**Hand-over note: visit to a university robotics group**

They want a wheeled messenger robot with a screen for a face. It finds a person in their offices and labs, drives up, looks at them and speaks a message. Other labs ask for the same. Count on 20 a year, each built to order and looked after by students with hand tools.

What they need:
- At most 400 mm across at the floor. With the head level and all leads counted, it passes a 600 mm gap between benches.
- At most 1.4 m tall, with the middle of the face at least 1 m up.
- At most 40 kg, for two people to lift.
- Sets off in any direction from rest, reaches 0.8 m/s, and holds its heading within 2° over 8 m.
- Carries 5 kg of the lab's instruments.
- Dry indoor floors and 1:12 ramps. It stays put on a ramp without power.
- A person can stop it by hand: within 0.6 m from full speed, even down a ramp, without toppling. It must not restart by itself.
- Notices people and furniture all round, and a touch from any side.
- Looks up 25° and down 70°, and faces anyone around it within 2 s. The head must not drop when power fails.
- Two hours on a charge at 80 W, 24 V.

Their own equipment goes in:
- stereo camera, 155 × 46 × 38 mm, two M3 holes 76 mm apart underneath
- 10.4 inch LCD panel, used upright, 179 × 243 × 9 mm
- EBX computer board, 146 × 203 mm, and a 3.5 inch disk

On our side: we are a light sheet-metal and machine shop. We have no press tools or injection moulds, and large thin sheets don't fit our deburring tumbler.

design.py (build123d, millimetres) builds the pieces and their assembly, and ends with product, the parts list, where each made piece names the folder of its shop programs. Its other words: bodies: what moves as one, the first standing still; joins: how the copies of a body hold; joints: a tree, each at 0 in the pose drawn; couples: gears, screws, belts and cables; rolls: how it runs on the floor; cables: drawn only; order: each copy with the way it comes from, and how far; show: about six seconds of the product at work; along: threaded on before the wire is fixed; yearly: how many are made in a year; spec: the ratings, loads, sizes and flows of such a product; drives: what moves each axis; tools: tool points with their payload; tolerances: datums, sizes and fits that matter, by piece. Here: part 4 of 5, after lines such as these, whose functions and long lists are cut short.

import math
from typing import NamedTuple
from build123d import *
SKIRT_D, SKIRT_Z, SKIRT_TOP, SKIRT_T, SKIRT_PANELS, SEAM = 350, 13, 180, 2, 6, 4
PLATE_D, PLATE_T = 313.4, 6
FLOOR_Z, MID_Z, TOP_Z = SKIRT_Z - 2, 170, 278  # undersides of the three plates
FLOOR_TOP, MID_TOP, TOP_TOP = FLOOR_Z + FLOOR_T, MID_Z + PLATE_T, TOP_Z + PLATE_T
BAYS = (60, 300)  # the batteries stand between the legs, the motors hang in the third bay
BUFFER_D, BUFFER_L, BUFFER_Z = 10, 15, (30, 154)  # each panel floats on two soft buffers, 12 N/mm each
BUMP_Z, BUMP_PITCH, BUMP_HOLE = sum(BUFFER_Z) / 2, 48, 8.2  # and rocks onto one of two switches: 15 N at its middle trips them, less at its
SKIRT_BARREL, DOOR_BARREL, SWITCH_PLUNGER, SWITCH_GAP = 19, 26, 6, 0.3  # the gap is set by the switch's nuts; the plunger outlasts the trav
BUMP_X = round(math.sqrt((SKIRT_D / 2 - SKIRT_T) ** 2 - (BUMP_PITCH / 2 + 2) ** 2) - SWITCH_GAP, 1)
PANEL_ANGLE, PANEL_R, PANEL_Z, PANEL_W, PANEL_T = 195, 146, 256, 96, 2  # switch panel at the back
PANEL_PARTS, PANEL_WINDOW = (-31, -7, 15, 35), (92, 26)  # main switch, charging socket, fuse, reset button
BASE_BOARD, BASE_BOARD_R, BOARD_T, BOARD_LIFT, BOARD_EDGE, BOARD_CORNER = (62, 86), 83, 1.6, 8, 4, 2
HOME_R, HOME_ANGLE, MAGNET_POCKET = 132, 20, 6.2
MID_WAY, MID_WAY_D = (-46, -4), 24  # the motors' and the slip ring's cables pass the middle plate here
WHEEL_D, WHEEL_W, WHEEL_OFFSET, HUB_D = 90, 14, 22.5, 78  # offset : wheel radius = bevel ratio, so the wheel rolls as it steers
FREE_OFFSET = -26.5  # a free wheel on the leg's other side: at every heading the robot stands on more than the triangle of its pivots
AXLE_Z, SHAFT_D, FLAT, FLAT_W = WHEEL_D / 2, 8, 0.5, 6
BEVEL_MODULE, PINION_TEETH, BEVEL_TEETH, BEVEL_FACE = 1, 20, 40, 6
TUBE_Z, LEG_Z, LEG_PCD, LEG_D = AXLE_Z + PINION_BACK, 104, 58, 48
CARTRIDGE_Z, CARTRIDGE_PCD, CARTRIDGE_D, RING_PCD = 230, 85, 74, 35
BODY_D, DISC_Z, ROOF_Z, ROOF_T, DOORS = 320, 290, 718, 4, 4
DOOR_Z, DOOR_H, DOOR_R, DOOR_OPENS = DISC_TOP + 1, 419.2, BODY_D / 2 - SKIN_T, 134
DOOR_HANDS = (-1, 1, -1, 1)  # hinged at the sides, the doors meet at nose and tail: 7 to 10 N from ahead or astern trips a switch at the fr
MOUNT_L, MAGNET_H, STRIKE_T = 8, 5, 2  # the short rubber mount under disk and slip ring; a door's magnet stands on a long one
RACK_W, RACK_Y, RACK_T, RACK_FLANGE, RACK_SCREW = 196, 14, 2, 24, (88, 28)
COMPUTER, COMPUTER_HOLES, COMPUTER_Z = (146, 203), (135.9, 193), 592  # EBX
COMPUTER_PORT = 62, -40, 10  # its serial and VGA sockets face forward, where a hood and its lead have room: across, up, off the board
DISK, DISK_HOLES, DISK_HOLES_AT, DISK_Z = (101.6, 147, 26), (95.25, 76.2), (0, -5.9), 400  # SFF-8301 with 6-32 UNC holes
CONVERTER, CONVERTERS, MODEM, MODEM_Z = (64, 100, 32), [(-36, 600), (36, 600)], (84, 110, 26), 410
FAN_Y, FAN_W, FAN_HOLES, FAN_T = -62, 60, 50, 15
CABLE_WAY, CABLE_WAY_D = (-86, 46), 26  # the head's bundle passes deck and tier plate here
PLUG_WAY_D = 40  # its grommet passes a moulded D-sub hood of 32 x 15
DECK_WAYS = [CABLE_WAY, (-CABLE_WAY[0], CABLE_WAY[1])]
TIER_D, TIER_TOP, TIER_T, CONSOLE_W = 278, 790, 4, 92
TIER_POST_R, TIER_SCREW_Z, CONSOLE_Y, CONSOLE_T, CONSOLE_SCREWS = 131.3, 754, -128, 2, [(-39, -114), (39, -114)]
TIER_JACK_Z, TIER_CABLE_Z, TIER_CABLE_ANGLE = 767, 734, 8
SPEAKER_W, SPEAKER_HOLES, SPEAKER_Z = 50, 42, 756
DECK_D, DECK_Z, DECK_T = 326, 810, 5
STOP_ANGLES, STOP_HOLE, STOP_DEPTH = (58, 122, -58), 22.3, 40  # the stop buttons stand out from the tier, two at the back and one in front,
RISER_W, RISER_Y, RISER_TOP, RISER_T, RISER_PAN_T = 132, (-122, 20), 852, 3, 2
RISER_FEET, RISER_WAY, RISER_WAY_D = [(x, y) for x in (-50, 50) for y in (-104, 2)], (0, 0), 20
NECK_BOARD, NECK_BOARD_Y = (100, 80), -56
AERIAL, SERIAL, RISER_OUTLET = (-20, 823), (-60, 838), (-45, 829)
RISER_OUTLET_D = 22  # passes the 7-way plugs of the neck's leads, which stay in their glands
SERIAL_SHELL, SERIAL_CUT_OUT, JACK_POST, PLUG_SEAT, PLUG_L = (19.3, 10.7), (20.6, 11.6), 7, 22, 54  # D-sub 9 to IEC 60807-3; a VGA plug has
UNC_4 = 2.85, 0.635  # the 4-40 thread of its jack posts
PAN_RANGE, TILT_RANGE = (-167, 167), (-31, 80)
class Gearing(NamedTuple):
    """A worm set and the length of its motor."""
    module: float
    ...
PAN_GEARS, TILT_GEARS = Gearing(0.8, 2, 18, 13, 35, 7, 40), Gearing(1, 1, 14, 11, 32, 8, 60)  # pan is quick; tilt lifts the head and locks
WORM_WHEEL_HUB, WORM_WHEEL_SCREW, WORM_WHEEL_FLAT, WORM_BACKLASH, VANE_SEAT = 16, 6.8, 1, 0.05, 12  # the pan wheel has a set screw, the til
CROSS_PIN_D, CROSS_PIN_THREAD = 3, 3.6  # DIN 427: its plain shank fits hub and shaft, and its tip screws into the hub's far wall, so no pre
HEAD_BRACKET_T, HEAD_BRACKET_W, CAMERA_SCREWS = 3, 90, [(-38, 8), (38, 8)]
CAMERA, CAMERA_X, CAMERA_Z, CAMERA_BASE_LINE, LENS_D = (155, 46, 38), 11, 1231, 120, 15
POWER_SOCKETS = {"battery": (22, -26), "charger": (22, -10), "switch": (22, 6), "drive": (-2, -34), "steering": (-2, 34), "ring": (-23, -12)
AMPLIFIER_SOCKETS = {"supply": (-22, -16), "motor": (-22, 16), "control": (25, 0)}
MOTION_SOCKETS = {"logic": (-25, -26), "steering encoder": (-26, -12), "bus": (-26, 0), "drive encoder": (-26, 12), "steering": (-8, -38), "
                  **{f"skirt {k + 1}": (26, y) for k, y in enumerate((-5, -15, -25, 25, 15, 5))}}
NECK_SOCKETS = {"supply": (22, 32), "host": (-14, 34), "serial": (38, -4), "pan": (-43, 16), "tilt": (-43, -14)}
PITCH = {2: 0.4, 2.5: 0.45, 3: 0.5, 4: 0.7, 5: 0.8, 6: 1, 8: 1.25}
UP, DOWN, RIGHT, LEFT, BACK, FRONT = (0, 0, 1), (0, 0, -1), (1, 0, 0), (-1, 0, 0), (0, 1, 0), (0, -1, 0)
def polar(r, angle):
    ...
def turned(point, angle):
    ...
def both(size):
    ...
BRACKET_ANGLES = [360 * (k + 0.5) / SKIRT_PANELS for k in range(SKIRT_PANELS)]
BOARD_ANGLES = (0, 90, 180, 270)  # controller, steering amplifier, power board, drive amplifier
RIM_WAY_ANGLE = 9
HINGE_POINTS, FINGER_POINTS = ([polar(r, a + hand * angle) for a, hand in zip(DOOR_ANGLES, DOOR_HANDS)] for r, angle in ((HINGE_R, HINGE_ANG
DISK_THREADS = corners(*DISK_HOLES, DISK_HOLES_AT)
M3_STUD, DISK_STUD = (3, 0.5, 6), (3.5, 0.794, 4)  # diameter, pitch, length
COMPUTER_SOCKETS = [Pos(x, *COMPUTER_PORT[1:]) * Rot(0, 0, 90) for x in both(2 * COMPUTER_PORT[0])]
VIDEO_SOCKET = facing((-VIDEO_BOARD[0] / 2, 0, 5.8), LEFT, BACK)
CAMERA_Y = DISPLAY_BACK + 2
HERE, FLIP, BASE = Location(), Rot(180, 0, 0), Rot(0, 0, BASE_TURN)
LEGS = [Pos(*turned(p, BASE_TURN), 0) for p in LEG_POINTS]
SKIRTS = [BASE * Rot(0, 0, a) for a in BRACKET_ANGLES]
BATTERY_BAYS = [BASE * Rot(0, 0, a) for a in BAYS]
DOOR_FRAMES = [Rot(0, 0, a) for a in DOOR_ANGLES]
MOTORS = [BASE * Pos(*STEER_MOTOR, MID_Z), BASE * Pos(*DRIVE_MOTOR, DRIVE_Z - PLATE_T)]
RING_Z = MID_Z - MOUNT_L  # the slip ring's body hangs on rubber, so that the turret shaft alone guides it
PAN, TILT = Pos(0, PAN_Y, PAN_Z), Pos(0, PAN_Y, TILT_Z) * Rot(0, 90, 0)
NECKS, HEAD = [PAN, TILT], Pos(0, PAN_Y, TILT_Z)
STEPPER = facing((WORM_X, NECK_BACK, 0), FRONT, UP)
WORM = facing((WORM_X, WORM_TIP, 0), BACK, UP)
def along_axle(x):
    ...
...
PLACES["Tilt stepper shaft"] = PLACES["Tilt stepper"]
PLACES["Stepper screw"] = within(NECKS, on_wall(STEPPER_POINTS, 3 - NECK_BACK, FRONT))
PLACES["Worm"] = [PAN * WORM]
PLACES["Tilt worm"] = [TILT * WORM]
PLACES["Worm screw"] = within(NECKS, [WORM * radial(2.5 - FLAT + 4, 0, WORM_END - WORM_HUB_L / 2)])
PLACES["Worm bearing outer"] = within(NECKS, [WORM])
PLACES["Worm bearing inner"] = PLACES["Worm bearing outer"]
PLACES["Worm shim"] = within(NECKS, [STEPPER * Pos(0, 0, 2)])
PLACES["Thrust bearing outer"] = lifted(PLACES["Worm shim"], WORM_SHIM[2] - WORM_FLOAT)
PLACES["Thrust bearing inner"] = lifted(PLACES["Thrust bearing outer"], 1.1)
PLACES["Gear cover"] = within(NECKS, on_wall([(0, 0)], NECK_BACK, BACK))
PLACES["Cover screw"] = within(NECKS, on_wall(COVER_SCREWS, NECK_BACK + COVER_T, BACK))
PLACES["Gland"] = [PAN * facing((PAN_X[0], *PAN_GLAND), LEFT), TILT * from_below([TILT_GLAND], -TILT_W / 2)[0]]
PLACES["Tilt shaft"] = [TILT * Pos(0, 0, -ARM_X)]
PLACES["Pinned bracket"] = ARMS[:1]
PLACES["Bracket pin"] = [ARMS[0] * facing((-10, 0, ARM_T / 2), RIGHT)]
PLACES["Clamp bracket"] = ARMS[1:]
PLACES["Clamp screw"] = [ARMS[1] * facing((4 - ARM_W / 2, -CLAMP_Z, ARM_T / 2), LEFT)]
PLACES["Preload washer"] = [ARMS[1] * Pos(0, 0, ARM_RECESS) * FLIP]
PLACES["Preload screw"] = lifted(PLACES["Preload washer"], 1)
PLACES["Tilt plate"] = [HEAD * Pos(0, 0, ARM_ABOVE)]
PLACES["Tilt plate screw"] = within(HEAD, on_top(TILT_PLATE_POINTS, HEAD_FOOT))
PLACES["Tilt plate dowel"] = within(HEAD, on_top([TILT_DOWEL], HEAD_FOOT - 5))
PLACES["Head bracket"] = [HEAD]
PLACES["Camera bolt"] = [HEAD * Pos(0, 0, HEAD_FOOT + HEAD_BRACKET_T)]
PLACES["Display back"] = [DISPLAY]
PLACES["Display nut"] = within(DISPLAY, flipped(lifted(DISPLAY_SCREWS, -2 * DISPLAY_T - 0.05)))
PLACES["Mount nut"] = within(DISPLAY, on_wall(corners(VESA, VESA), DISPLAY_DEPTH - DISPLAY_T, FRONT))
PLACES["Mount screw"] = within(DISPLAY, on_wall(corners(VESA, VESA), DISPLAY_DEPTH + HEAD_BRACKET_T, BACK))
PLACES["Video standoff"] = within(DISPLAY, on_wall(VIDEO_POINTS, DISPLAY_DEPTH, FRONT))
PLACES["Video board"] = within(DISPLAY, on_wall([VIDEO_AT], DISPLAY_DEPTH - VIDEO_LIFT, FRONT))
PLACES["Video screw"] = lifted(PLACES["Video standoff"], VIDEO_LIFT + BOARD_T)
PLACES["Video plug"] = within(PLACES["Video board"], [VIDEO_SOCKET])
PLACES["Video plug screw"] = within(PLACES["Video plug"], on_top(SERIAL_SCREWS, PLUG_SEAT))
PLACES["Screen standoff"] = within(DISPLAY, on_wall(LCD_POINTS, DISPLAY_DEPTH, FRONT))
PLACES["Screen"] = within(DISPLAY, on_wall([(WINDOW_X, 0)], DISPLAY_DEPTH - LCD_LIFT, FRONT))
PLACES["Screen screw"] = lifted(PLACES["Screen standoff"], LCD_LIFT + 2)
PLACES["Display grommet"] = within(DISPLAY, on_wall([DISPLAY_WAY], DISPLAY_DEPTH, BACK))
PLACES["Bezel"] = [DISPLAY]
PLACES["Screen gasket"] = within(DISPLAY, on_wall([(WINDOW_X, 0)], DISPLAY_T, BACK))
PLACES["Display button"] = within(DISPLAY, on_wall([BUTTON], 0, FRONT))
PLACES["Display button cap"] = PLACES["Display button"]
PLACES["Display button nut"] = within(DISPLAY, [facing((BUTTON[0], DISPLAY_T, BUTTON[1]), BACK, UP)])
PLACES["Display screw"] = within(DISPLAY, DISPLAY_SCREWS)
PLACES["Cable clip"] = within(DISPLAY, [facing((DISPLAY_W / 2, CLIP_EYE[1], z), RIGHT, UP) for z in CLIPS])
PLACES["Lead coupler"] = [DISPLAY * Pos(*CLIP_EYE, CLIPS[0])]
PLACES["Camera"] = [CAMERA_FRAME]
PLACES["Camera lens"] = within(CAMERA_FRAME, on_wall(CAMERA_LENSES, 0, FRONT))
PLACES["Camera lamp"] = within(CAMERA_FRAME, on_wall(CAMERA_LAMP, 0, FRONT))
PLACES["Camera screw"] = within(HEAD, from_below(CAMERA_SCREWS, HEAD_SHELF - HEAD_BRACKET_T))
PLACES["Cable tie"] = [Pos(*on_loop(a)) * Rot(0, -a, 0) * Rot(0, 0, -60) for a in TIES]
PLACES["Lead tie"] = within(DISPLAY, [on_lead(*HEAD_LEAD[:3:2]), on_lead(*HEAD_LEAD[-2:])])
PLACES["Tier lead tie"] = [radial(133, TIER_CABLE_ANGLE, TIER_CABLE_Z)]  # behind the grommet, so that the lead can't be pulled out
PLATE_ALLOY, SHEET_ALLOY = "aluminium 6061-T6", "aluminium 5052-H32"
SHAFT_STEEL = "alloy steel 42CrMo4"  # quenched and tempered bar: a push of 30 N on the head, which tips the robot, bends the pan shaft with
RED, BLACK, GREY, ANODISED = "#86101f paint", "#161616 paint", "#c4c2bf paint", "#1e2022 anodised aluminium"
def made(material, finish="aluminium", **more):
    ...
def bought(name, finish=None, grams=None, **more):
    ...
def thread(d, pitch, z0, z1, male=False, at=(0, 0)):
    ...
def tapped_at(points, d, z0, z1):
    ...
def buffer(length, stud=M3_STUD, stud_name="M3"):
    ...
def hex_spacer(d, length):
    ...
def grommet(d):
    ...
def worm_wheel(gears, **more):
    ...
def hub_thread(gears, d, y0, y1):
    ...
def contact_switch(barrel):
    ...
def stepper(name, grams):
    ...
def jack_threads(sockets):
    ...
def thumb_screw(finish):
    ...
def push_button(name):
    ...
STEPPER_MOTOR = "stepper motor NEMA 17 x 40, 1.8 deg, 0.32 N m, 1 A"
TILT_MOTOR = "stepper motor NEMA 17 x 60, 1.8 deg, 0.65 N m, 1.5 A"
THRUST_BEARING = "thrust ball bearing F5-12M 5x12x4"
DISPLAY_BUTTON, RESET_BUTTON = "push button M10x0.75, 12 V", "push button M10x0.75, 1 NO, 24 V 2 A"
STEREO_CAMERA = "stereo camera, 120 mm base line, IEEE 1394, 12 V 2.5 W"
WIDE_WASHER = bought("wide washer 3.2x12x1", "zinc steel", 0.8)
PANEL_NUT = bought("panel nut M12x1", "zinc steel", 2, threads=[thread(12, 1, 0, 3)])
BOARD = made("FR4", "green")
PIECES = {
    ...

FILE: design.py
    "Charging socket": bought("round panel socket GX12, 2 poles, 5 A", "chrome", 8, threads=[thread(12, 1, 0, -10, male=True)]),
    "Charging socket nut": PANEL_NUT,
    "Fuse holder": bought("panel fuse holder with 10 A slow fuse", "black plastic", 8, threads=[thread(12, 1, 0, -10, male=True)]),
    "Fuse holder nut": PANEL_NUT,
    "Reset button": push_button(RESET_BUTTON),
    "Reset button cap": bought(RESET_BUTTON, "#1e50b4 plastic", 0.3),
    "Reset button nut": bought("ISO4035 M10x0.75"),
    "Turret disc": made(PLATE_ALLOY, BLACK),
    "Disc screw": bought("ISO10642 M5x12"),
    "Column": made(PLATE_ALLOY, BLACK),
    "Column foot screw": bought("ISO10642 M5x16"),
    "Column top screw": bought("ISO10642 M5x16", "blackened steel"),
    "Roof disc": made(PLATE_ALLOY, BLACK),
    "Roof grommet": grommet(PLUG_WAY_D),
    "Lower hinge pin": bought("ISO2338 5x12"),
    "Upper hinge pin": bought("ISO2338 5x10"),
    "Door buffer": buffer(BUFFER_L),
    "Door magnet": bought("ferrite pot magnet 16 x 5 with M3 stud, 18 N", "zinc steel", 5, threads=[thread(3, 0.5, 0, -3.4, male=True)]),
    "Door switch": contact_switch(DOOR_BARREL),
    "Door switch nut": bought("ISO4035 M8x1"),
    "Door skin": made(SHEET_ALLOY, RED),
    "Door rib": made(SHEET_ALLOY, RED),
    "Hinge bush": bought("flanged plain bush 5x7x6", "black plastic", 0.3, material="acetal (POM)"),
    "Door stud": bought("STUD M3x15", RED),
    "Strike": made("steel DC01", "zinc steel"),
    "Sonar rail": made("PA12", "black plastic"),
    "Infrared rail": made("PA12", "black plastic"),
    "Rail nut": bought("ISO4032 M3"),
    "Sonar": bought("electrostatic sonar transducer 50 kHz with ranging module, 5 V", "#8a7a4e paint", 19),
    "Sonar ring": bought("retaining ring clip DIN 472 42x1.75", "blackened steel", 5, material="spring steel", flexible=True),
    "Infrared sensor": bought("infrared proximity sensor 5 V", "#2a1c14 plastic", 5),
    "Infrared screw": bought("TAPPING 2.9x9.5"),
    "Sensor board": BOARD,
    "Sensor board screw": bought("TAPPING 2.9x9.5"),
    "Rack": made(SHEET_ALLOY),
    "Rack nut": bought("CLINCH M4"),
    "Rack grommet": grommet(CABLE_WAY_D),
    "Rack foot screw": bought("ISO7380 M4x8"),
    "Rack top screw": bought("ISO7380 M4x10"),
    "Computer standoff": bought("STANDOFF M3x10"),
    "Computer": bought("single-board computer EBX, 700 MHz, 256 MB, 5 V 25 W, with heat sink", "#1f6b3a plastic", 480, threads=jack_threads(COMPUTER_SOCKETS)),
    "Computer screw": bought("ISO7380 M3x6"),
    "Computer plug": bought("D-sub plug in a moulded hood, of the VGA and the serial lead", "black plastic", 22),
    "Computer plug screw": thumb_screw("black plastic"),
    "Disk": bought("hard disk 3.5 inch, 5 V and 12 V 7 W", "aluminium", 520, threads=[thread(*DISK_STUD[:2], 0, 5, at=p) for p in DISK_THREADS]),
    "Disk buffer": buffer(MOUNT_L, DISK_STUD, "6-32 UNC"),
    "Disk screw": bought("ISO7380 M3x5"),
    "Logic converter": bought("DC-DC converter 24 V to 5 V 10 A", "aluminium", 230),
    "Display converter": bought("DC-DC converter 24 V to 12 V 4 A", "aluminium", 230),
    "Radio modem": bought("radio network modem 2.4 GHz, 12 V 3 W", "#d8d2c0 plastic", 180),
    "Unit nut": bought("CLINCH M3"),
    "Unit screw": bought("ISO7380 M3x6"),
    "Tier post": made(PLATE_ALLOY),
    "Tier foot screw": bought("ISO7380 M4x12"),
    "Fan": bought("fan 60 x 15, 12 V 1.5 W", "black plastic", 40),
    "Fan screw": bought("ISO4762 M4x20"),
    "Console": made(SHEET_ALLOY, BLACK),
    "Console screw": bought("ISO7380 M4x6"),
    "Speaker": bought("loudspeaker 50 mm 8 ohm 2 W", "black plastic", 45),
    "Speaker stud": bought("STUD M3x10", BLACK),
    "Speaker nut": bought("ISO4032 M3"),
    "Tier shroud": made(SHEET_ALLOY, RED),
    "Shroud screw": bought("ISO7380 M4x8"),
    "Tier socket": bought("JACK 5.5x2.1", "chrome"),
    "Tier socket nut": bought("ISO4035 M8x1"),
    "Tier grommet": grommet(12),
    "Supply plug": bought("angled supply plug 5.5x2.1", "black plastic", 5),
    "Tier plate": made(PLATE_ALLOY, BLACK),
    "Tier plate grommet": grommet(PLUG_WAY_D),
    "Tier top screw": bought("ISO10642 M4x12", "blackened steel"),
    "Deck spacer": hex_spacer(4, DECK_Z - TIER_TOP),
    "Deck": made(PLATE_ALLOY, BLACK),
    "Deck grommet": grommet(PLUG_WAY_D),
    "Deck screw": bought("ISO10642 M4x12", "blackened steel"),
    "Stop button": bought("emergency stop button 22 mm, latching, 1 NC, 24 V 3 A", "#c8201c plastic", 45, threads=[thread(22, 1, 0, -14, male=True)]),
    "Stop button nut": bought("panel nut M22x1", "black plastic", 2, threads=[thread(22, 1, 0, 4)]),
    "Riser pan": made(SHEET_ALLOY, BLACK),
    "Riser nut": bought("CLINCH M4"),
    "Riser pan grommet": grommet(RISER_WAY_D),
    "Riser foot screw": bought("ISO7380 M4x6"),
    "Neck board standoff": bought("STANDOFF M3x8"),
    "Neck board": BOARD,

    "Neck board screw": bought("ISO7380 M3x6"),
    "Riser cover": made(SHEET_ALLOY, BLACK),
    "Riser screw": bought("ISO7380 M4x8", "stainless steel"),
    "Riser grommet": grommet(RISER_OUTLET_D),
    "Aerial": bought("stub aerial 2.4 GHz, M6x0.75 bulkhead", "black rubber", 16, threads=[thread(6, 0.75, 0, -6, male=True)]),
    "Aerial nut": bought("ISO4035 M6x0.75"),
    "Serial socket": bought("D-sub 9 panel socket", "chrome", 7),
    "Serial screw": bought("D-sub jack post 4-40 UNC", "chrome", 1, threads=[thread(*UNC_4, 0, -6.4, male=True), thread(*UNC_4, JACK_POST - 1, JACK_POST - 6)]),
    "Serial nut": bought("nut 4-40 UNC", "zinc steel", 0.2, threads=[thread(*UNC_4, 0, 1.6)]),
    "Serial plug": bought("D-sub 9 plug in a moulded hood", "#cbbfa6 plastic", 22),
    "Plug screw": thumb_screw("#cbbfa6 plastic"),
    "Pan housing": made(PLATE_ALLOY, ANODISED),
    "Pan foot screw": bought("ISO4762 M4x10"),
    "Tilt housing": made(PLATE_ALLOY, ANODISED),
    "Flanged bearing outer": bought("flanged ball bearing F688-2Z 8x16x5", "steel", 3),
    "Flanged bearing inner": bought("flanged ball bearing F688-2Z 8x16x5", "steel", 1.5),
    "Pan shaft": made(SHAFT_STEEL, "steel"),
    "Pan sleeve": made("brass C360", "brass"),
    "Pan shim": bought("shim washer 8x10.5x0.5", "steel", 0.1),
    "Pan clip": bought("DIN6799 6"),
    "Pan set screw": bought("ISO4026 M4x8"),
    "Stop pin": bought("ISO2338 3x8"),
    "Tilt peg": bought("ISO2338 4x10"),
    "Worm wheel": worm_wheel(PAN_GEARS, threads=[hub_thread(PAN_GEARS, 5, WORM_WHEEL_HUB / 2, SHAFT_D / 2)]),
    "Tilt worm wheel": worm_wheel(TILT_GEARS, threads=[hub_thread(TILT_GEARS, CROSS_PIN_D, -SHAFT_D / 2, -WORM_WHEEL_HUB / 2)]),
    "Worm wheel screw": bought("ISO4026 M5x5"),
    "Worm wheel pin": bought("headless screw with shank DIN 427 M3x16, 45H", "steel", 0.9, material="alloy steel 42CrMo4", threads=[thread(CROSS_PIN_D, PITCH[CROSS_PIN_D], CROSS_PIN_THREAD, 0, male=True)]),
    "Vane": made("brass C260", "brass"),
    "Optical switch": bought("slotted optical switch 5 V", "black plastic", 1),
    "Optical switch screw": bought("ISO4762 M2x6"),
    "Stepper": stepper(STEPPER_MOTOR, 273),
    "Tilt stepper": stepper(TILT_MOTOR, 470),
    "Stepper shaft": bought(STEPPER_MOTOR, "steel", 7),
    "Tilt stepper shaft": bought(TILT_MOTOR, "steel", 7),
    "Stepper screw": bought("ISO4762 M3x45", "blackened steel"),
    "Worm": made("steel C45", "steel"),
    "Tilt worm": made("steel C45", "steel"),
    "Worm screw": bought("ISO4026 M3x4"),
    "Worm bearing outer": bought("BEARING 625"),
    "Worm bearing inner": bought("BEARING 625"),
    "Worm shim": bought("laminated shim washer 5.3x16x1, peels in layers of 0.025", "stainless steel", 0.7, material="stainless steel 304"),
    "Thrust bearing outer": bought(THRUST_BEARING, "steel", 0.7),
    "Thrust bearing inner": bought(THRUST_BEARING, "steel", 1.3),
    "Gear cover": made(SHEET_ALLOY, ANODISED),
    "Cover screw": bought("ISO7380 M2.5x6", "blackened steel"),
    "Gland": bought("cable gland M8", "black plastic", 2, threads=[thread(8, 1.25, 0, -6, male=True)]),
    "Tilt shaft": made(SHAFT_STEEL, "steel"),
    "Pinned bracket": made(PLATE_ALLOY, ANODISED),
    "Bracket pin": bought("ISO2338 3x20"),
    "Clamp bracket": made(PLATE_ALLOY, ANODISED),
    "Clamp screw": bought("ISO4762 M3x16", "blackened steel"),
    "Preload washer": WIDE_WASHER,
    "Preload screw": bought("ISO7380 M3x8", "blackened steel"),
    "Tilt plate": made(PLATE_ALLOY, ANODISED),
    "Tilt plate screw": bought("ISO10642 M3x12"),
    "Tilt plate dowel": bought("ISO2338 3x8"),
    "Head bracket": made(SHEET_ALLOY, BLACK),
    "Camera bolt": bought("socket screw 1/4-20 UNC x 3/8", "blackened steel", 5, threads=[thread(6.35, 1.27, 0, -9.5, male=True)]),
    "Display back": made(SHEET_ALLOY, GREY),
    "Display nut": bought("CLINCH M3"),
    "Mount nut": bought("CLINCH M4"),
    "Mount screw": bought("ISO7380 M4x8"),
    "Video standoff": bought("STANDOFF M3x6"),
    "Video board": bought("LCD controller with backlight inverter, VGA, 12 V", "#1f6b3a plastic", 60, threads=jack_threads([VIDEO_SOCKET])),
    "Video screw": bought("ISO7380 M3x6"),
    "Video plug": bought("D-sub HD 15 plug in a moulded hood", "black plastic", 22),
    "Video plug screw": thumb_screw("black plastic"),
    "Screen standoff": bought("STANDOFF M3x20"),
    "Screen": bought("LCD panel 10.4 inch 800 x 600, 12 V 8 W", "#1c1c26 plastic", 400),
    "Screen screw": bought("ISO7380 M3x6"),
    "Display grommet": grommet(PLUG_WAY_D),
    "Bezel": made(SHEET_ALLOY, GREY),
    "Screen gasket": made("foam", "black foam"),
    "Display button": push_button(DISPLAY_BUTTON),
    "Display button cap": bought(DISPLAY_BUTTON, "#2c2c2e plastic", 0.3),
    "Display button nut": bought("ISO4035 M10x0.75"),
    "Display screw": bought("ISO7380 M3x6"),
    "Cable clip": bought("self-adhesive cable tie mount with tie", "white plastic", 1, material="PA6"),
    "Lead coupler": bought("in-line connector, plug and socket, 6 poles", "black plastic", 2),
    "Camera": bought(STEREO_CAMERA, "#e0b050 paint", 320, threads=tapped_at([(x - CAMERA_X, y - CAMERA_Y) for x, y in CAMERA_SCREWS], 3, 0, 7)),
    "Camera lens": bought(STEREO_CAMERA, "black plastic", 10),
    "Camera lamp": bought(STEREO_CAMERA, "#ffc8c8 plastic", 0.2),
    "Camera screw": bought("ISO4762 M3x8"),
    "Cable tie": bought("cable tie 3 x 100", "white plastic", 0.3, material="PA6"),
    "Lead tie": bought("cable tie 3 x 100", "white plastic", 0.3, material="PA6"),
    "Tier lead tie": bought("cable tie 3 x 100", "white plastic", 0.3, material="PA6"),
}


# ---------------------------------------------------------------- Copies by name; part = (k, n) takes the k-th of n equal shares
def copies(*names, part=(0, 1)):
    k, n = part
    return [f"{name}-{i + 1}" for name in names for i in range(k * len(PLACES[name]) // n, (k + 1) * len(PLACES[name]) // n)]


def place_of(copy):
    name, _, number = copy.rpartition("-")
    return PLACES[name][int(number) - 1]


def spot(frame, point=(0, 0, 0)):
    return [round(v, 3) for v in (frame * Pos(*point)).position]


def heading(frame, way=UP):
    return [round(v, 6) for v in (frame * Pos(*way)).position - frame.position]


def put(name, travel, way=None, part=(0, 1)):
    """Steps for these copies: each comes along its own z unless a way is given."""
    steps = {}
    for copy in copies(name, part=part):
        steps.setdefault(tuple(way or heading(place_of(copy))), []).append(copy)
    return [{"put": some, "from": list(side), "travel": travel} for side, some in steps.items()]


def pair(first, second, travel, way=None, part=(0, 1)):
    """The two parts of one unit go in together."""
    return [{"put": [a, b], "from": list(way or heading(place_of(a))), "travel": travel} for a, b in zip(copies(first, part=part), copies(second, part=part))]


def bearing(name, travel, part=(0, 1), way=None):
    return pair(f"{name} outer", f"{name} inner", travel, way, part)


def first(name, part=(0, 1)):
    return [{"put": copies(name, part=part)}]


def group(name, steps, travel=0, way=UP, path=None):
    return [{"group": name, "steps": steps}, {"put": [f"@{name}"], **({"path": path} if path else {"from": list(way), "travel": travel})}]


def leg_steps(k):
    leg, lower, upper = (k, 3), (2 * k, 6), (2 * k + 1, 6)
    axle = first("Axle", leg) + bearing("Axle bearing", 22, lower, RIGHT) + put("Bevel gear", 25, LEFT, leg) + put("Bevel screw", 12, part=leg) + bearing("Axle bearing", 10, upper, LEFT)
    wheel = first("Wheel hub", leg) + put("Tyre", 16, part=(k, 6))  # stretched over the lip
    free = first("Free hub", leg) + bearing("Free bearing", 12, leg) + put("Tyre", 16, part=(k + 3, 6))
    shaft = first("Drive shaft", leg) + bearing("Shaft bearing", 24, lower) + put("Bevel pinion", 18, DOWN, leg) + put("Pinion screw", 8, part=leg)
    tube = first("Steering tube", leg) + group(f"shaft {k + 1}", shaft, 155, DOWN) + bearing("Shaft bearing", 30, upper)
    housing = first("Leg housing", leg) + bearing("Leg bearing", 12, lower)
    return (first("Gear case", leg) + group(f"axle {k + 1}", axle, 55, LEFT) + put("Case cap", 20, part=leg) + put("Cap screw", 14, part=leg)
            + group(f"free wheel {k + 1}", free, 18, LEFT) + put("Free wheel clip", 6, part=leg)
            + put("Wheel key", 4, part=leg) + group(f"wheel {k + 1}", wheel, 16, RIGHT) + put("Wheel washer", 6, part=leg) + put("Wheel screw", 12, part=leg)
            + group(f"tube {k + 1}", tube, 36) + put("Tube screw", 14, part=leg) + group(f"leg housing {k + 1}", housing, 125) + put("Leg sleeve", 95, part=leg) + bearing("Leg bearing", 40, upper))


def idler_steps(k):
    """The steering belt's idlers; their screws stay in reach from below, between the legs."""
    one = (k, 2)
    return group(f"idler {k + 1}", first("Idler post", one) + bearing("Wide idler", 18, one), 10) + put("Idler washer", 4, part=one) + put("Idler screw", 18, part=one)


def bracket_steps(k):
    one = (k, SKIRT_PANELS)
    bracket = (first("Skirt bracket", one) + put("Bracket nut", 4, part=one) + put("Skirt switch", 16, part=one) + put("Skirt switch nut", 15, part=one)
               + put("Skirt buffer", 8, part=one) + put("Buffer nut", 8, part=one))
    return group(f"skirt bracket {k + 1}", bracket, 45, heading(SKIRTS[k], RIGHT))


def skirt_steps(k):
    one = (k, SKIRT_PANELS)
    return group(f"skirt {k + 1}", first("Skirt panel", one) + put("Skirt rim", 8, UP, one), 40, heading(SKIRTS[k], RIGHT))


def door_steps(k):
    one, inward = (k, DOORS), heading(DOOR_FRAMES[k], LEFT)
    studs = [{**step, "from": [-v for v in step["from"]]} for step in put("Door stud", 18, part=one)]
    return (first("Door skin", one) + put("Door rib", 50, inward, one) + studs + put("Hinge bush", 8, part=one) + put("Strike", 6, heading(PLACES["Strike"][k], DOWN), one)
            + put("Sonar rail", 55, inward, one) + put("Infrared rail", 55, inward, one) + put("Rail nut", 8, part=one) + put("Sonar", 26, part=one) + put("Sonar ring", 14, part=one)
            + put("Infrared sensor", 16, part=one) + put("Infrared screw", 12, part=one) + put("Sensor board", 8, part=one) + put("Sensor board screw", 12, part=one))


class WormSet(NamedTuple):
    gears: Gearing
    motor: str
    worm: str
    wheel: str


WORM_SETS = WormSet(PAN_GEARS, "Stepper", "Worm", "Worm wheel"), WormSet(TILT_GEARS, "Tilt stepper", "Tilt worm", "Tilt worm wheel")


def wheel_steps(k):
    one = (k, 2)
    return bearing("Worm bearing", 42, one) + group(f"worm wheel {k + 1}", first(WORM_SETS[k].wheel) + put("Vane", 4, part=one), 42, BACK)


def worm_steps(k):
    """The worm on its motor screws itself through the wheel, and its journal slides into the bearing."""
    one, (gears, motor, worm, _) = (k, 2), WORM_SETS[k]
    unit = [{"put": copies(motor, f"{motor} shaft")}] + put("Worm shim", 24, part=one) + bearing("Thrust bearing", 24, one) + put(worm, 22, FRONT) + put("Worm screw", 8, part=one)
    built, going_in = group(f"stepper {k + 1}", unit, 42, BACK)
    return (put(("Worm wheel screw", "Worm wheel pin")[k], 32) + put("Optical switch", 16, BACK, one) + put("Optical switch screw", 12, part=one)
            + [built, {**going_in, "lead": round(gears.lead, 4), "at": spot(NECKS[k] * WORM)}] + put("Stepper screw", 48, part=one)
            + put("Gear cover", 5, part=one) + put("Cover screw", 8, part=one) + put("Gland", 8, part=one))


def motor_pulley_steps(k, pulley, belt):
    one = (k, 2)
    return put(pulley, 30) + put("Motor pulley screw", 12, part=one) + put(belt, 20) + put("Belt guide", 5, part=one) + put("Guide screw", 12, part=one)


DRIVE_UNIT = first("Motor plate") + pair("Drive motor", "Drive motor shaft", 30, DOWN) + put("Motor screw", 14, part=(1, 2))
PANEL_UNIT = (first("Switch panel") + put("Panel nut", 4) + put("Main switch", 20) + put("Charging socket", 16) + put("Charging socket nut", 14) + put("Fuse holder", 26) + put("Fuse holder nut", 25)
              + pair("Reset button", "Reset button cap", 18) + put("Reset button nut", 16))
TOP_UNIT = (first("Top plate") + put("Turret housing", 10, DOWN) + put("Housing screw", 14) + bearing("Turret bearing", 20, (1, 2)) + put("Turret shaft", 110)
            + put("Turret sleeve", 92, DOWN) + bearing("Turret bearing", 68, (0, 2)) + put("Locknut", 55, DOWN)
            + put("Steering pulley", 38, DOWN, (3, 4)) + put("Steering pulley screw", 36, part=(3, 4)) + put("Home switch", 14) + group("switch panel", PANEL_UNIT, 40, DOWN) + put("Panel screw", 14)
            + put("Board spacer", 8) + put("Motion board", 5) + put("Amplifier board", 5) + put("Power board", 5) + put("Board screw", 8))
BASE_ORDER = (first("Middle plate") + put("Base grommet", 10) + pair("Steering motor", "Steering motor shaft", 35, DOWN) + put("Motor screw", 14, part=(0, 2)) + idler_steps(0) + idler_steps(1)
              + [step for k in range(3) for step in group(f"leg {k + 1}", leg_steps(k), 60, DOWN)] + put("Leg screw", 14) + put("Post", 10, DOWN) + put("Post top screw", 14) + put("Battery pad", 5)
              + [step for k in range(3) for step in put("Steering pulley", 50, part=(k, 4)) + put("Steering pulley screw", 36, part=(k, 4))] + motor_pulley_steps(0, "Wide motor pulley", "Steering belt")
              + put("Drive pulley", 24) + put("Drive pulley screw", 14) + put("Motor spacer", 5) + group("drive unit", DRIVE_UNIT, 180) + put("Motor plate screw", 36) + motor_pulley_steps(1, "Motor pulley", "Drive belt")
              + group("idler 3", first("Eccentric post") + bearing("Idler", 13), 26) + put("Eccentric screw", 32)
              + put("Pillar", 5) + put("Pillar foot screw", 18) + group("top unit", TOP_UNIT, 105) + put("Pillar top screw", 18)
              + put("Slip ring buffer", 8) + pair("Slip ring", "Slip ring rotor", 30, DOWN) + put("Slip ring screw", 10) + put("Rotor screw", 8) + group("floor", first("Floor plate") + put("Anti-tip ball", 14, DOWN) + put("Ballast", 5) + put("Ballast screw", 14), 80, DOWN) + put("Post foot screw", 14)
              + [step for k in range(SKIRT_PANELS) for step in bracket_steps(k)] + put("Bracket top screw", 10) + put("Bracket foot screw", 12)
              + [step for k, bay in enumerate(BATTERY_BAYS) for name, far in (("Battery", 125), ("Battery strap", 60)) for step in put(name, far, heading(bay, RIGHT), (k, 2))] + put("Strap screw", 12)
              + put("Band", 130) + put("Band screw", 10) + [step for k in range(SKIRT_PANELS) for step in skirt_steps(k)] + put("Skirt screw", 8))

FRAME_UNIT = (first("Turret disc") + put("Home magnet", 5) + put("Lower hinge pin", 14) + put("Column", 5) + put("Column foot screw", 18) + put("Door buffer", 10) + put("Door magnet", 7)
              + put("Door switch", 12) + put("Door switch nut", 24))
RACK_UNIT = (first("Rack") + put("Rack nut", 4) + put("Unit nut", 4) + put("Computer standoff", 12, BACK) + put("Rack grommet", 6)
             + group("disk", first("Disk") + put("Disk buffer", 8), 10, FRONT) + put("Disk screw", 7) + put("Computer", 5) + put("Computer screw", 8)
             + put("Logic converter", 5) + put("Display converter", 5) + put("Radio modem", 5) + put("Unit screw", 7))
ROOF_UNIT = first("Roof disc") + put("Roof grommet", 8) + put("Upper hinge pin", 12) + put("Tier post", 5) + put("Tier foot screw", 14) + put("Fan", 5) + put("Fan screw", 22)
SHROUD_UNIT = first("Tier shroud") + put("Tier socket", 16) + put("Tier socket nut", 14) + put("Tier grommet", 6) + put("Stop button", 44) + put("Stop button nut", 40)
RISER_UNIT = first("Riser pan") + put("Riser nut", 4) + put("Riser pan grommet", 6) + put("Neck board standoff", 10, DOWN) + put("Neck board", 55) + put("Neck board screw", 8)

TURRET_ORDER = (group("turret frame", FRAME_UNIT, 10) + put("Disc screw", 14) + group("rack", RACK_UNIT, 430) + put("Rack foot screw", 10) + put("Computer plug", 8) + put("Computer plug screw", 40)
                + [step for k, frame in enumerate(DOOR_FRAMES) for step in group(f"door {k + 1}", door_steps(k), path=[[0, 0, 7], heading(frame, (70, 0, 0))])]
                + group("roof", ROOF_UNIT, 12) + put("Column top screw", 18) + put("Rack top screw", 12)
                + group("console", first("Console") + put("Speaker stud", 12, FRONT) + put("Speaker", 10) + put("Speaker nut", 6), 70) + put("Console screw", 8) + group("shroud", SHROUD_UNIT, 70) + put("Shroud screw", 10) + [{"put": copies("Tier lead tie"), "in_place": "tied"}] + put("Supply plug", 12)
                + group("tier plate", first("Tier plate") + put("Tier plate grommet", 8), 5) + put("Tier top screw", 14) + group("riser pan", RISER_UNIT, 5) + put("Riser foot screw", 8) + put("Deck spacer", 8)
                + group("deck", first("Deck") + put("Deck grommet", 10), 80) + put("Deck screw", 14)
                + put("Aerial", 8) + put("Aerial nut", 6) + put("Serial socket", 10) + put("Serial screw", 8) + put("Serial nut", 8) + put("Serial plug", 8) + put("Plug screw", 40))

TILT_UNIT = (first("Tilt housing") + group("pan shaft", first("Pan shaft") + bearing("Flanged bearing", 54, (0, 4), DOWN), 14, DOWN) + put("Pan set screw", 20)
             + bearing("Flanged bearing", 6, (1, 2)) + put("Stop pin", 7, part=(1, 2)) + put("Tilt peg", 6) + wheel_steps(1)
             + group("tilt shaft", first("Tilt shaft") + put("Pinned bracket", 12, LEFT) + put("Bracket pin", 24), 60, LEFT) + worm_steps(1)
             + put("Clamp bracket", 10, RIGHT) + put("Preload washer", 5) + put("Preload screw", 12) + put("Clamp screw", 22) + put("Tilt plate", 5) + put("Tilt plate screw", 14) + put("Tilt plate dowel", 8))
PAN_UNIT = (first("Pan housing") + put("Stop pin", 7, part=(0, 2)) + wheel_steps(0) + group("tilt unit", TILT_UNIT, 55)
            + put("Pan sleeve", 26) + bearing("Flanged bearing", 12, (1, 4)) + put("Pan shim", 5) + put("Pan clip", 12, LEFT) + worm_steps(0))
NECK_UNIT = first("Riser cover") + put("Riser grommet", 8) + group("pan unit", PAN_UNIT, 6) + put("Pan foot screw", 12)
BEZEL_UNIT = first("Bezel") + put("Screen gasket", 38) + pair("Display button", "Display button cap", 18) + put("Display button nut", 36) + put("Cable clip", 4) + put("Lead coupler", 14)
DISPLAY_UNIT = (first("Display back") + put("Display nut", 4) + put("Mount nut", 4) + put("Video standoff", 8, BACK) + put("Screen standoff", 27, BACK) + put("Display grommet", 6)
                + put("Video board", 22) + put("Video screw", 8) + put("Video plug", 8) + put("Video plug screw", 40) + put("Screen", 5) + put("Screen screw", 14) + group("bezel", BEZEL_UNIT, 40, FRONT) + put("Display screw", 8))
HEAD_ORDER = (group("neck", NECK_UNIT, 65) + put("Riser screw", 10) + put("Head bracket", 6) + put("Camera bolt", 10)
              + group("display", DISPLAY_UNIT, 10, FRONT) + put("Mount screw", 10) + [{"put": copies("Camera", "Camera lens", "Camera lamp"), "from": list(UP), "travel": 10}] + put("Camera screw", 10)
              + [{"put": copies("Cable tie", "Lead tie"), "in_place": "tied"}])

# ---------------------------------------------------------------- Bodies, joins and joints
NAMES = list(PLACES)


def between(start, end):
    return NAMES[NAMES.index(start):NAMES.index(end) + 1]


BODIES = {"base": ["Middle plate-1"]}
IDLER_RINGS = copies("Wide idler outer", "Idler outer")
for k in range(3):
    BODIES[f"leg {k + 1}"] = (copies("Leg bearing inner", "Leg sleeve", "Steering tube", "Tube screw", "Gear case", "Case cap", "Cap screw", "Shaft bearing outer", "Axle bearing outer", "Free bearing inner", "Free wheel clip", part=(k, 3))
                              + copies("Steering pulley", "Steering pulley screw", part=(k, 4)))
    BODIES[f"shaft {k + 1}"] = copies("Shaft bearing inner", "Drive shaft", "Bevel pinion", "Pinion screw", "Drive pulley", "Drive pulley screw", part=(k, 3))
    BODIES[f"wheel {k + 1}"] = copies("Bevel gear", "Bevel screw", "Axle", *between("Axle bearing inner", "Wheel screw"), part=(k, 3)) + copies("Tyre", part=(k, 6))
    BODIES[f"free wheel {k + 1}"] = copies("Free hub", "Free bearing outer", part=(k, 3)) + copies("Tyre", part=(k + 3, 6))
    BODIES[f"idler {k + 1}"] = [IDLER_RINGS[k]]
for k, (name, pulley) in enumerate((("steering", "Wide motor pulley"), ("drive", "Motor pulley"))):
    BODIES[f"{name} motor"] = copies(f"{name.title()} motor shaft", pulley) + copies(*between("Motor pulley screw", "Guide screw"), part=(k, 2))
for k in range(DOORS):
    BODIES[f"door {k + 1}"] = copies(*between("Door skin", "Sensor board screw"), part=(k, DOORS))
for k, name in enumerate(("pan", "tilt")):
    BODIES[f"{name} worm"] = copies(f"{WORM_SETS[k].motor} shaft", WORM_SETS[k].worm) + copies("Worm screw", "Worm bearing inner", "Thrust bearing inner", part=(k, 2))
WORM_DRIVE = "Optical switch", "Optical switch screw", "Worm bearing outer", "Worm shim", "Thrust bearing outer", "Stepper screw", "Gear cover", "Cover screw", "Gland"
BODIES["turret"] = (copies("Turret bearing inner", "Turret sleeve", "Turret shaft", "Locknut", "Slip ring rotor", "Rotor screw", "Home magnet", *between("Turret disc", "Door switch nut"), *between("Rack", "Pan foot screw"))
                    + copies("Steering pulley", "Steering pulley screw", part=(3, 4)) + copies(*WORM_DRIVE, "Stop pin", "Flanged bearing outer", part=(0, 2)) + ["Stepper-1", "Cable tie-3", "Tier lead tie-1"])
BODIES["neck"] = (copies("Tilt housing", *between("Pan shaft", "Pan set screw"), "Tilt peg", "Tilt stepper", "Worm wheel", "Worm wheel screw") + copies("Vane", "Flanged bearing inner", part=(0, 2))
                  + copies(*WORM_DRIVE, "Stop pin", "Flanged bearing outer", part=(1, 2)) + ["Cable tie-2"])
BODIES["head"] = copies(*between("Tilt shaft", "Camera screw"), "Tilt worm wheel", "Worm wheel pin") + copies("Vane", "Flanged bearing inner", part=(1, 2)) + ["Cable tie-1", "Lead tie-1", "Lead tie-2"]


def joined(name, host, how):
    """Each copy of name with the host copy that carries it."""
    hosts, guests = (copies(x) if isinstance(x, str) else x for x in (host, name))
    return [[guest, hosts[i * len(hosts) // len(guests)], how] for i, guest in enumerate(guests)]


NECK_HOUSINGS = copies("Pan housing", "Tilt housing")
# Thread locker holds the set screws, the tilt wheel's pin (whose play it fills), the bearing nut, and every screw and nut on a leg, pulley, idler, shaft end or rubber buffer; it isn't listed as a join
JOINS = [join for row in (
    ("Skirt rim", "Skirt panel", "weld"), ("Door rib", "Door skin", "weld"),  # TIG stitches on the inside
    ("Tyre", copies("Wheel hub", "Free hub"), "glue"), ("Battery pad", "Middle plate", "glue"), ("Home magnet", "Turret disc", "glue"), ("Strike", "Door skin", "glue"), ("Vane", copies("Worm wheel", "Tilt worm wheel"), "solder"),
    ("Screen gasket", "Bezel", "glue"), ("Cable clip", "Bezel", "glue"), ("Lead coupler", "Cable clip", "tie"), ("Main switch", "Switch panel", "snap"), ("Supply plug", "Tier socket", "snap"), ("Sonar ring", "Sonar rail", "snap"),
    ("Free wheel clip", "Case cap", "snap"), ("Clamp bracket", "Tilt shaft", "clamp"), ("Steering pulley", copies("Steering tube", "Turret shaft"), "clamp"),
    *((f"{name} grommet", host, "snap") for name, host in (("Base", "Middle plate"), ("Rack", "Rack"), ("Roof", "Roof disc"), ("Tier", "Tier shroud"), ("Tier plate", "Tier plate"), ("Deck", "Deck"),
                                                           ("Riser pan", "Riser pan"), ("Riser", "Riser cover"), ("Display", "Display back"))),
    *((name, host, "press") for name, host in (
        ("Anti-tip ball", "Floor plate"), ("Leg bearing outer", "Leg housing"), ("Shaft bearing inner", "Drive shaft"), ("Axle bearing inner", "Axle"), ("Free bearing outer", "Free hub"),
        ("Wide idler inner", "Idler post"), ("Idler inner", "Eccentric post"), ("Turret bearing outer", "Turret housing"),
        (["Flanged bearing inner-1"], "Pan shaft"), (["Flanged bearing outer-2"], "Pan housing"), (copies("Flanged bearing outer", part=(1, 2)), "Tilt housing"),
        ("Worm bearing outer", NECK_HOUSINGS), ("Pan shaft", "Tilt housing"),
        ("Bracket nut", "Skirt bracket"), ("Speaker stud", "Console"), ("Unit nut", "Rack"), ("Computer standoff", "Rack"), ("Door stud", "Door skin"), ("Hinge bush", "Door rib"), ("Lower hinge pin", "Turret disc"), ("Upper hinge pin", "Roof disc"), ("Panel nut", "Switch panel"), ("Rack nut", "Rack"),
        ("Riser nut", "Riser pan"), ("Neck board standoff", "Riser pan"), ("Display nut", "Display back"), ("Mount nut", "Display back"), ("Video standoff", "Display back"), ("Screen standoff", "Display back"),
        ("Stop pin", NECK_HOUSINGS), ("Tilt peg", "Tilt housing"), ("Bracket pin", "Pinned bracket"), ("Tilt plate dowel", "Tilt plate"))),
) for join in joined(*row)]


def hinge(name, on, moves, frame, axis=UP, **more):
    return {"name": name, "type": "hinge", "on": on, "moves": moves, "at": spot(frame), "axis": heading(frame, axis), **more}


JOINTS = [
    hinge("turret", "base", "turret", Pos(0, 0, CARTRIDGE_Z)),
    *(hinge(f"steer {k + 1}", "base", f"leg {k + 1}", leg * Pos(0, 0, LEG_Z)) for k, leg in enumerate(LEGS)),
    *(hinge(f"shaft {k + 1}", f"leg {k + 1}", f"shaft {k + 1}", leg * Pos(0, 0, TUBE_Z)) for k, leg in enumerate(LEGS)),
    *(hinge(f"wheel {k + 1}", f"leg {k + 1}", f"wheel {k + 1}", leg * along_axle(WHEEL_OFFSET)) for k, leg in enumerate(LEGS)),
    *(hinge(f"free wheel {k + 1}", f"leg {k + 1}", f"free wheel {k + 1}", leg * along_axle(FREE_OFFSET)) for k, leg in enumerate(LEGS)),
    *(hinge(f"idler {k + 1}", "base", f"idler {k + 1}", place_of(ring)) for k, ring in enumerate(IDLER_RINGS)),
    *(hinge(name, "base", name, motor) for name, motor in zip(("steering motor", "drive motor"), MOTORS)),
    hinge("pan", "turret", "neck", PAN, range=list(PAN_RANGE)), hinge("pan worm", "turret", "pan worm", PAN * STEPPER),
    hinge("tilt", "neck", "head", TILT, range=list(TILT_RANGE)), hinge("tilt worm", "neck", "tilt worm", TILT * STEPPER),
    *(hinge(f"door {k + 1}", "turret", f"door {k + 1}", Pos(*p, DOOR_Z), (0, 0, -DOOR_HANDS[k]), range=[0, DOOR_OPENS], holds_by="hand") for k, p in enumerate(HINGE_POINTS)),  # shut, its magnet holds it
]


def belted(follows, drive, wheel, driver, belt, **more):
    return {"follows": follows, "drive": drive, "between": [wheel, driver], "belt": f"{belt} belt-1", **more}


COUPLES = [
    belted("steering motor", "turret", "Wide motor pulley-1", "Steering pulley-4", "Steering"),
    *(belted(f"steer {k}", "turret", f"Steering pulley-{k}", "Steering pulley-4", "Steering") for k in (1, 2, 3)),
    *(belted(f"idler {k}", "turret", f"Wide idler outer-{k}", "Steering pulley-4", "Steering", crossed=True) for k in (1, 2)),
    {"follows": "shaft 1", "drive": "wheel 1", "ratio": BEVEL_TEETH / PINION_TEETH, "between": ["Bevel pinion-1", "Bevel gear-1"]},
    belted("drive motor", "shaft 1", "Motor pulley-1", "Drive pulley-1", "Drive"), belted("idler 3", "shaft 1", "Idler outer-1", "Drive pulley-1", "Drive", crossed=True),
    *(belted(f"shaft {k}", "shaft 1", f"Drive pulley-{k}", "Drive pulley-1", "Drive") for k in (2, 3)),
    *({"follows": f"wheel {k}", "drive": f"shaft {k}", "ratio": PINION_TEETH / BEVEL_TEETH, "between": [f"Bevel gear-{k}", f"Bevel pinion-{k}"]} for k in (2, 3)),
    *({"follows": f"{name} worm", "drive": name, "ratio": gears.teeth / gears.starts, "between": copies(worm, wheel)} for name, (gears, _, worm, wheel) in zip(("pan", "tilt"), WORM_SETS)),
]

# Drive: 0.19 N m x 15.6 x 0.8 = 2.4 N m; 192 rpm on a 90 mm wheel is 0.9 m/s. Steering: 0.095 N m x 119 x 0.55 = 6.2 N m at 151 deg/s.
# The steering belt pulls 209 N, and 419 at the peak, of the 480 that it may work at. An idler then bears 830 N, which its screw takes in shear.
# Brake: 0.15 N m x 15.6 / 45 mm = 52 N, and 65 N with the gears' drag. It holds the loaded robot 1.6 times on a 1:12 ramp (33 N), and stops it from full speed in 0.26 m, or 0.53 m down that ramp.
# Footing: 36 kg, 333 mm up; with 5 kg behind the riser 41 kg, 397 mm up. At the worst heading a wheel gets light at 60 N, or 45 N loaded, and the robot rocks 1 deg onto two anti-tip balls.
# By its accelerometer the controller keeps slope, speeding up, braking and cornering together to 1 m/s2, and goes 0.35 m/s on a ramp.
# It slows to a crawl where sonars or infrared sensors find something near: the skirt is a touch sensor, not a cushion.
# Neck: a stepper pulls 0.7 of its holding torque from rest, and a greased worm starts with a friction of 0.12.
# Pan: 0.32 N m x 0.7 x 17.5 x 0.45 = 1.8 N m, 1.2 at 300 deg/s; it lifts nothing. A half step is 3.09 arcminutes.
# Tilt: 0.65 N m x 0.7 x 32 x 0.36 = 5.2 N m, 2.9 at 150 deg/s; bowed right down the head asks 2.5, which bends a tooth with 53 MPa. A half step is 1.69 arcminutes.
# The tilt worm's lead of 4.1 deg locks down to a friction of 0.07; at 0.05 the head puts 0.02 N m on the motor, less than its detent torque.
# Its throated wheel bears 250 MPa of Hertz pressure then, and 355 at the peak. The wheel's 3 mm pin is in double shear: 92 MPa at the peak, 200 under a push of 30 N on the bowed head.
DRIVES = [
    {"joint": "wheel 1", "by": ["Drive motor-1", "Drive motor shaft-1"], "rated": 2.4, "peak": 4.8, "speed": 1150, "brake": True, "with": "turret"},
    {"joint": "turret", "by": ["Steering motor-1", "Steering motor shaft-1"], "rated": 6, "peak": 12, "speed": 150},
    {"joint": "pan", "by": ["Stepper-1", "Stepper shaft-1"], "rated": 1.2, "peak": 1.8, "speed": 300},
    {"joint": "tilt", "by": ["Tilt stepper-1", "Tilt stepper shaft-1"], "rated": 2.9, "peak": 5.2, "speed": 150},
]

# ---------------------------------------------------------------- Cables
# 24 V, 10 A:  two 12.8 V 9 Ah lithium iron phosphate batteries in series > fuse > power board > main switch (10 A); 80 W at work. The charging socket (28.8 V, 2 A) joins between fuse and switch.
# 24 V stop loop, 0.15 A:  0.5 A fuse > slip ring > the three stop buttons > slip ring > the relay's coil and, beside it, the drive motor's brake > a transistor that the motion board holds on > a latch.
#     A stop drops the relay and lets the brake's spring close. Releasing the button starts nothing: only the reset button, which first charges the motor rail through 22 ohms, sets the latch again.
# 24 V motors, 10 A:  the power board's relay (16 A) > drive amplifier (two BTN8982, 3 A, 6 A peak) > drive motor;  > steering amplifier (the same board, 1.5 A, 3 A peak) > steering motor;
#     > 3 A fuse > slip ring > neck board (A4988, 1 A a phase > pan stepper; DRV8825, 1.5 A a phase > tilt stepper). Without power the tilt worm holds the head.
# 5 V base, 0.5 A:  power board > motion board, whose inputs take both encoders, the home switch, the six pairs of skirt switches, its accelerometer, and the volts of battery, stop loop and motor rail.
# 24 V turret, 4 A:  5 A fuse > slip ring > logic converter (5 V, 10 A: computer, disk) and display converter (12 V, 4 A: camera, modem, disk, fan, and by the tier socket the screen).
# 24 V sensors, 0.7 A:  1.5 A fuse > slip ring > the four sensor boards in a chain; each makes its own 5 V twice: 0.4 A for the sonars, with 2000 uF for their 2 A pings, and 0.2 A for the rest.
# The slip ring's twelve ways: turret, sensors, neck, stop loop out and back, three for the return, three for the bus, one spare.
# RS-485 bus:  computer > slip ring > motion board;  computer > the four sensor boards in a chain, each with four sonars, four infrared sensors and a door switch.
# RS-232:  computer > neck board, whose inputs take both optical switches. The computer drives fan and speaker, and reaches screen (VGA), camera (IEEE 1394) and modem.
SHEATH, LIVE, SIGNAL = "black rubber", "red plastic", "grey plastic"
TWIN = (-2, LIVE), (2, SHEATH)

BOARD_Z, RIM_R, SWITCH_TAIL = TOP_Z - BOARD_LIFT - BOARD_T, PLATE_D / 2 - 3.9, BUMP_X - SWITCH_PLUNGER - SKIRT_BARREL


def cable(d, finish, *runs):
    """Runs are (body, frame, corners); the cable rounds each corner at 3.6 diameters."""
    way = [(body, (frame * Pos(*p)).position) for body, frame, points in runs for p in points]
    through = [(*way[0], way[1][1] - way[0][1])]
    for (_, a), (body, b), (_, c) in zip(way, way[1:], way[2:]):
        u, v = (b - a).normalized(), (c - b).normalized()
        half = math.radians(u.get_angle(v)) / 2
        reach = max(3.6 * d * math.tan(half), 3)
        crown = [(body, b + (v - u).normalized() * reach * math.tan(half / 2), u + v)] if half > 0.35 else []
        through += [(body, b - u * reach, u), *crown, (body, b + v * reach, v)]
    through.append((*way[-1], way[-1][1] - way[-2][1]))
    return {"d": d, "finish": finish, "through": [[body, [round(x, 2) for x in p], [round(x, 4) for x in to.normalized()]] for body, p, to in through]}


def in_base(d, finish, *points):
    return cable(d, finish, ("base", BASE, points))


def in_turret(d, finish, *points):
    return cable(d, finish, ("turret", HERE, points))


def under(board, at, z, pin=0):
    """From a socket of a base board down to height z."""
    x, y = turned((BASE_BOARD_R + at[0], -at[1] - pin), BOARD_ANGLES[board])
    return [(x, y, BOARD_Z), (x, y, z)]


def rim(start, end, z):
    steps = max(round(abs(end - start) / 12), 1)
    return [(*polar(RIM_R, start + (end - start) * k / steps), z) for k in range(steps + 1)]


def terminal(bay, side, z):
    return [(*turned((RIM_R - 1, side * y), BAYS[bay]), h) for y, h in ((17, FLOOR_TOP + 135.4), (4, FLOOR_TOP + 135.4), (4, z))]


def behind_panel(r, side, top, z):
    return [(*turned((r, side), PANEL_ANGLE), h) for h in (top, z)]


def dropped(dx, dy, top, z):
    return [(MID_WAY[0] + dx, MID_WAY[1] + dy, h) for h in (top, z)]


def skirt_lead(k):
    angle, z = BRACKET_ANGLES[k], 232 + 3 * (k % 3)
    up = angle + RIM_WAY_ANGLE
    round_to = rim(up, 26 if k < 3 else 334, z) if k < 5 else rim(up, up + 8, z)[:1]
    switch = [(*turned((x, BUMP_PITCH / 2), angle), h) for x, h in ((SWITCH_TAIL, BUMP_Z + 2), (SWITCH_TAIL - 10, BUMP_Z + 2), (SWITCH_TAIL - 10, 116))]
    return in_base(2.5, SIGNAL, *switch, (*polar(RIM_R, up), 150), *round_to, *under(0, MOTION_SOCKETS[f"skirt {k + 1}"], z)[::-1])


def skirt_link(k):
    """Puts a panel's two switches in parallel."""
    left, right = both(BUMP_PITCH)
    way = (SWITCH_TAIL, left), (SWITCH_TAIL - 8, left), (SWITCH_TAIL - 8, right), (SWITCH_TAIL, right)
    return in_base(2, SIGNAL, *((*turned(p, BRACKET_ANGLES[k]), BUMP_Z - 2) for p in way))


MOTION, STEERING, POWER, DRIVE = range(4)
SWITCH_Y, CHARGER_Y, FUSE_Y, RESET_Y = PANEL_PARTS
CABLES = [
    in_base(3, LIVE, *terminal(0, -1, 204), *rim(46, -46, 204), *terminal(1, 1, 204)[::-1]),
    in_base(3, SHEATH, *terminal(0, 1, 228), *rim(74, 170, 228), *under(POWER, POWER_SOCKETS["battery"], 228, 2)[::-1]),
    in_base(3, LIVE, *terminal(1, -1, 228), *rim(286, 226, 228), *behind_panel(133, FUSE_Y, PANEL_Z - 5, 228)[::-1]),
    in_base(3, LIVE, *behind_panel(126, FUSE_Y, PANEL_Z - 5, 234), *under(POWER, POWER_SOCKETS["battery"], 234, -2)[::-1]),
    *(in_base(3, LIVE, *behind_panel(131, SWITCH_Y - side * 3.5, PANEL_Z - 2.4, 238), *under(POWER, POWER_SOCKETS["switch"], 238, 2 * side)[::-1]) for side in (-1, 1)),
    in_base(3, SHEATH, *behind_panel(134, CHARGER_Y, PANEL_Z - 4.5, 240), *under(POWER, POWER_SOCKETS["charger"], 240)[::-1]),
    *(in_base(1.5, finish, *behind_panel(133 + side, RESET_Y, PANEL_Z - 4, 243 - side), *under(POWER, POWER_SOCKETS["reset"], 243 - side, side / 2)[::-1]) for side, finish in TWIN),
    in_base(2.5, SHEATH, *under(POWER, POWER_SOCKETS["brake"], 230), *dropped(-0.5, 0, 230, 52), (-99.8, -18.1, 52)),
    in_base(4, SHEATH, *under(POWER, POWER_SOCKETS["steering"], 234), *under(STEERING, AMPLIFIER_SOCKETS["supply"], 234)[::-1]),
    in_base(4, SHEATH, *under(POWER, POWER_SOCKETS["drive"], 234), *under(DRIVE, AMPLIFIER_SOCKETS["supply"], 234)[::-1]),
    in_base(3, SIGNAL, *under(MOTION, MOTION_SOCKETS["logic"], 244), (28, 46, 244), (-30, 46, 244), *under(POWER, POWER_SOCKETS["logic"], 244)[::-1]),
    *(in_base(3, SIGNAL, *under(MOTION, MOTION_SOCKETS[name], 238), *under(board, AMPLIFIER_SOCKETS["control"], 238)[::-1]) for name, board in (("steering", STEERING), ("drive", DRIVE))),
    in_base(4, SHEATH, *under(STEERING, AMPLIFIER_SOCKETS["motor"], 226), (-30, 38, 226), *dropped(0, 7, 226, 62), (-73.2, 13.1, 62)),
    in_base(4, SHEATH, *under(DRIVE, AMPLIFIER_SOCKETS["motor"], 226), *dropped(-1, -7, 226, 78), (-97.4, -19.7, 78)),
    in_base(3, SIGNAL, *under(MOTION, MOTION_SOCKETS["steering encoder"], 238), (24, 42, 238), (-30, 42, 238), *dropped(-6, 4, 238, 38), (-77.7, 12.8, 38)),
    in_base(3, SIGNAL, *under(MOTION, MOTION_SOCKETS["drive encoder"], 238), (24, -42, 238), (-30, -42, 238), *dropped(-7, -3, 238, 34), (-101.6, -19, 34)),
    in_base(2.5, SIGNAL, *((*polar(HOME_R, HOME_ANGLE), z) for z in (TOP_Z - 19, 244)), *under(MOTION, MOTION_SOCKETS["home"], 244)[::-1]),
    *(lead(k) for k in range(SKIRT_PANELS) for lead in (skirt_lead, skirt_link)),
    in_base(5, SHEATH, *under(POWER, POWER_SOCKETS["ring"], 246), *dropped(5, -4, 222, 94), (0, -3, 94), (0, -3, RING_Z - 45)),
    in_base(3, SIGNAL, *under(MOTION, MOTION_SOCKETS["bus"], 222), (22, 34, 222), (-22, 34, 222), *dropped(6, 3, 222, 102), (0, 3, 102), (0, 3, RING_Z - 45)),
]

ROTOR_Z, BUTTON_R, NECK_BOARD_Z = MID_Z + 16, TIER_D / 2 - STOP_DEPTH, TIER_TOP + BOARD_LIFT + BOARD_T
CONVERTER_FOOT, CONVERTER_TOP = (CONVERTERS[0][1] + up for up in both(CONVERTER[1]))
HEADER_Y, HEADER_LOW, HEADER_HIGH, PORT_X = RACK_Y - BOARD_LIFT - 10, COMPUTER_Z - 90, COMPUTER_Z + 90, 71


def from_rotor(x, y, z, to_y):
    return [(x, y, ROTOR_Z), (x, y, z), (x, to_y, z)]


def to_header(x, z, y=-20):
    return [(x, y, z), (x, HEADER_Y, z)]


def to_port(side, z):
    return [(side * 92, -3, z), (side * PORT_X, -3, z)]


def to_plug(side):
    """Down through the roof, and round into the hood's tail."""
    x, tail, z = side * COMPUTER_PORT[0], RACK_Y - BOARD_LIFT - COMPUTER_PORT[2] - PLUG_L, COMPUTER_Z + COMPUTER_PORT[1]
    return [(side * 76, -26, 745), (side * 76, -26, 684), (side * 36, -76, 630), (x, tail - 28, z), (x, tail, z)]


def to_stop(k, z):
    return [(*polar(r, STOP_ANGLES[k]), z) for r in (BUTTON_R - 16, BUTTON_R)]


def to_neck_board(name, z):
    x, y = NECK_SOCKETS[name]
    return [(x, y + NECK_BOARD_Y, h) for h in (z, NECK_BOARD_Z)]


CABLES += [
    in_turret(5, SHEATH, *from_rotor(0, 4, 310, 66), (0, 66, 470), (-36, 34, 520), (-36, 34, CONVERTER_FOOT)),
    in_turret(4, SHEATH, (-18, 34, CONVERTER_FOOT), (-18, 34, 528), (18, 34, 528), (18, 34, CONVERTER_FOOT)),
    *(in_turret(4, SHEATH, (side * 56, 34, CONVERTER_FOOT), (side * 56, 34, 525), (side * 78, 38, 495), (side * 78, 38, 467), (side * 78, -6, 467), *to_port(side, 610)) for side in (-1, 1)),
    in_turret(3, SHEATH, (38, 32, CONVERTER_FOOT), (38, 32, 510), (24, 32, 490), (24, 32, MODEM_Z + MODEM[1] / 2)),
    in_turret(4, SIGNAL, (MODEM[0] / 2, 32, 440), (72, 34, 440), (73, 34, 474), (73, -24, 474), *to_header(56, HEADER_LOW, -24)),
    in_turret(2.5, SHEATH, (-24, 32, MODEM_Z + MODEM[1] / 2), (-24, 32, 490), (-8, 60, 530), (-8, 60, 738), (-4, 4, 738), (-4, 4, AERIAL[1]), (-36, *AERIAL), (6 - RISER_W / 2, *AERIAL)),
    *(in_turret(2, LIVE, *from_rotor(x, 2, 306, 72), (x, 72, TIER_SCREW_Z - 4), *to_stop(k, TIER_SCREW_Z - 4)) for k, x in enumerate((4.5, -4.5))),
    in_turret(2, LIVE, *to_stop(0, TIER_SCREW_Z + 4)[::-1], (44, 40, 772), (44, -40, 772), *to_stop(2, TIER_SCREW_Z - 4)),
    in_turret(2, LIVE, *to_stop(2, TIER_SCREW_Z + 4)[::-1], (36, -40, 772), (36, 40, 772), (28, 70, TIER_SCREW_Z + 4), *to_stop(1, TIER_SCREW_Z + 4)),
    in_turret(4, SHEATH, *from_rotor(3, -2, 304, 60), (8, 60, 742), (4, 3, 742), (4, 3, 830), *to_neck_board("supply", 830)),
    in_turret(3, SIGNAL, *from_rotor(-3, -3, 312, -34), (-40, -34, 420), (-40, -34, HEADER_LOW), (-40, HEADER_Y, HEADER_LOW)),
    *(in_turret(d, finish, (x, -8, DISK_Z + DISK[1] / 2), (x, -8, 481), (x, -30, HEADER_LOW - 14), (x, -30, HEADER_LOW), (x, HEADER_Y, HEADER_LOW)) for d, finish, x in ((1, SIGNAL, -6), (1.5, LIVE, 20))),
    in_turret(3, SIGNAL, *to_header(-2, HEADER_HIGH)[::-1], (-2, -4, 735), (-2, -1, 826), *to_neck_board("host", 826)),
    *(in_turret(1.5, finish, *to_header(8 + x, HEADER_HIGH, -16)[::-1], (8 + x, -16, 730), (8 + x, FAN_Y + FAN_W / 2, 730)) for x, finish in TWIN),
    *(in_turret(1.5, finish, *to_header(34 + x, HEADER_HIGH, -16)[::-1], (64 + x, -32, 700), (64 + x, -32, SPEAKER_Z), (x, -90, SPEAKER_Z), (x, CONSOLE_Y + CONSOLE_T + 18, SPEAKER_Z)) for x, finish in TWIN),
    in_turret(3, SIGNAL, (RISER_W / 2 - 8, *SERIAL), *to_neck_board("serial", SERIAL[1])),
    in_turret(6, "#cbbfa6 plastic", (RISER_W / 2 + PLUG_L, *SERIAL), (152, -60, 832), (152, -4, 826), (*DECK_WAYS[1], 838), (*DECK_WAYS[1], 780), *to_plug(1)),
    in_turret(5, SHEATH, (36, 34, CONVERTER_TOP), (36, 34, 674), (10, 66, 700), (10, 70, TIER_CABLE_Z), (70, 62, TIER_CABLE_Z), *((*polar(r, TIER_CABLE_ANGLE), TIER_CABLE_Z) for r in (108, 162)),
              *TIER_LEAD),
]
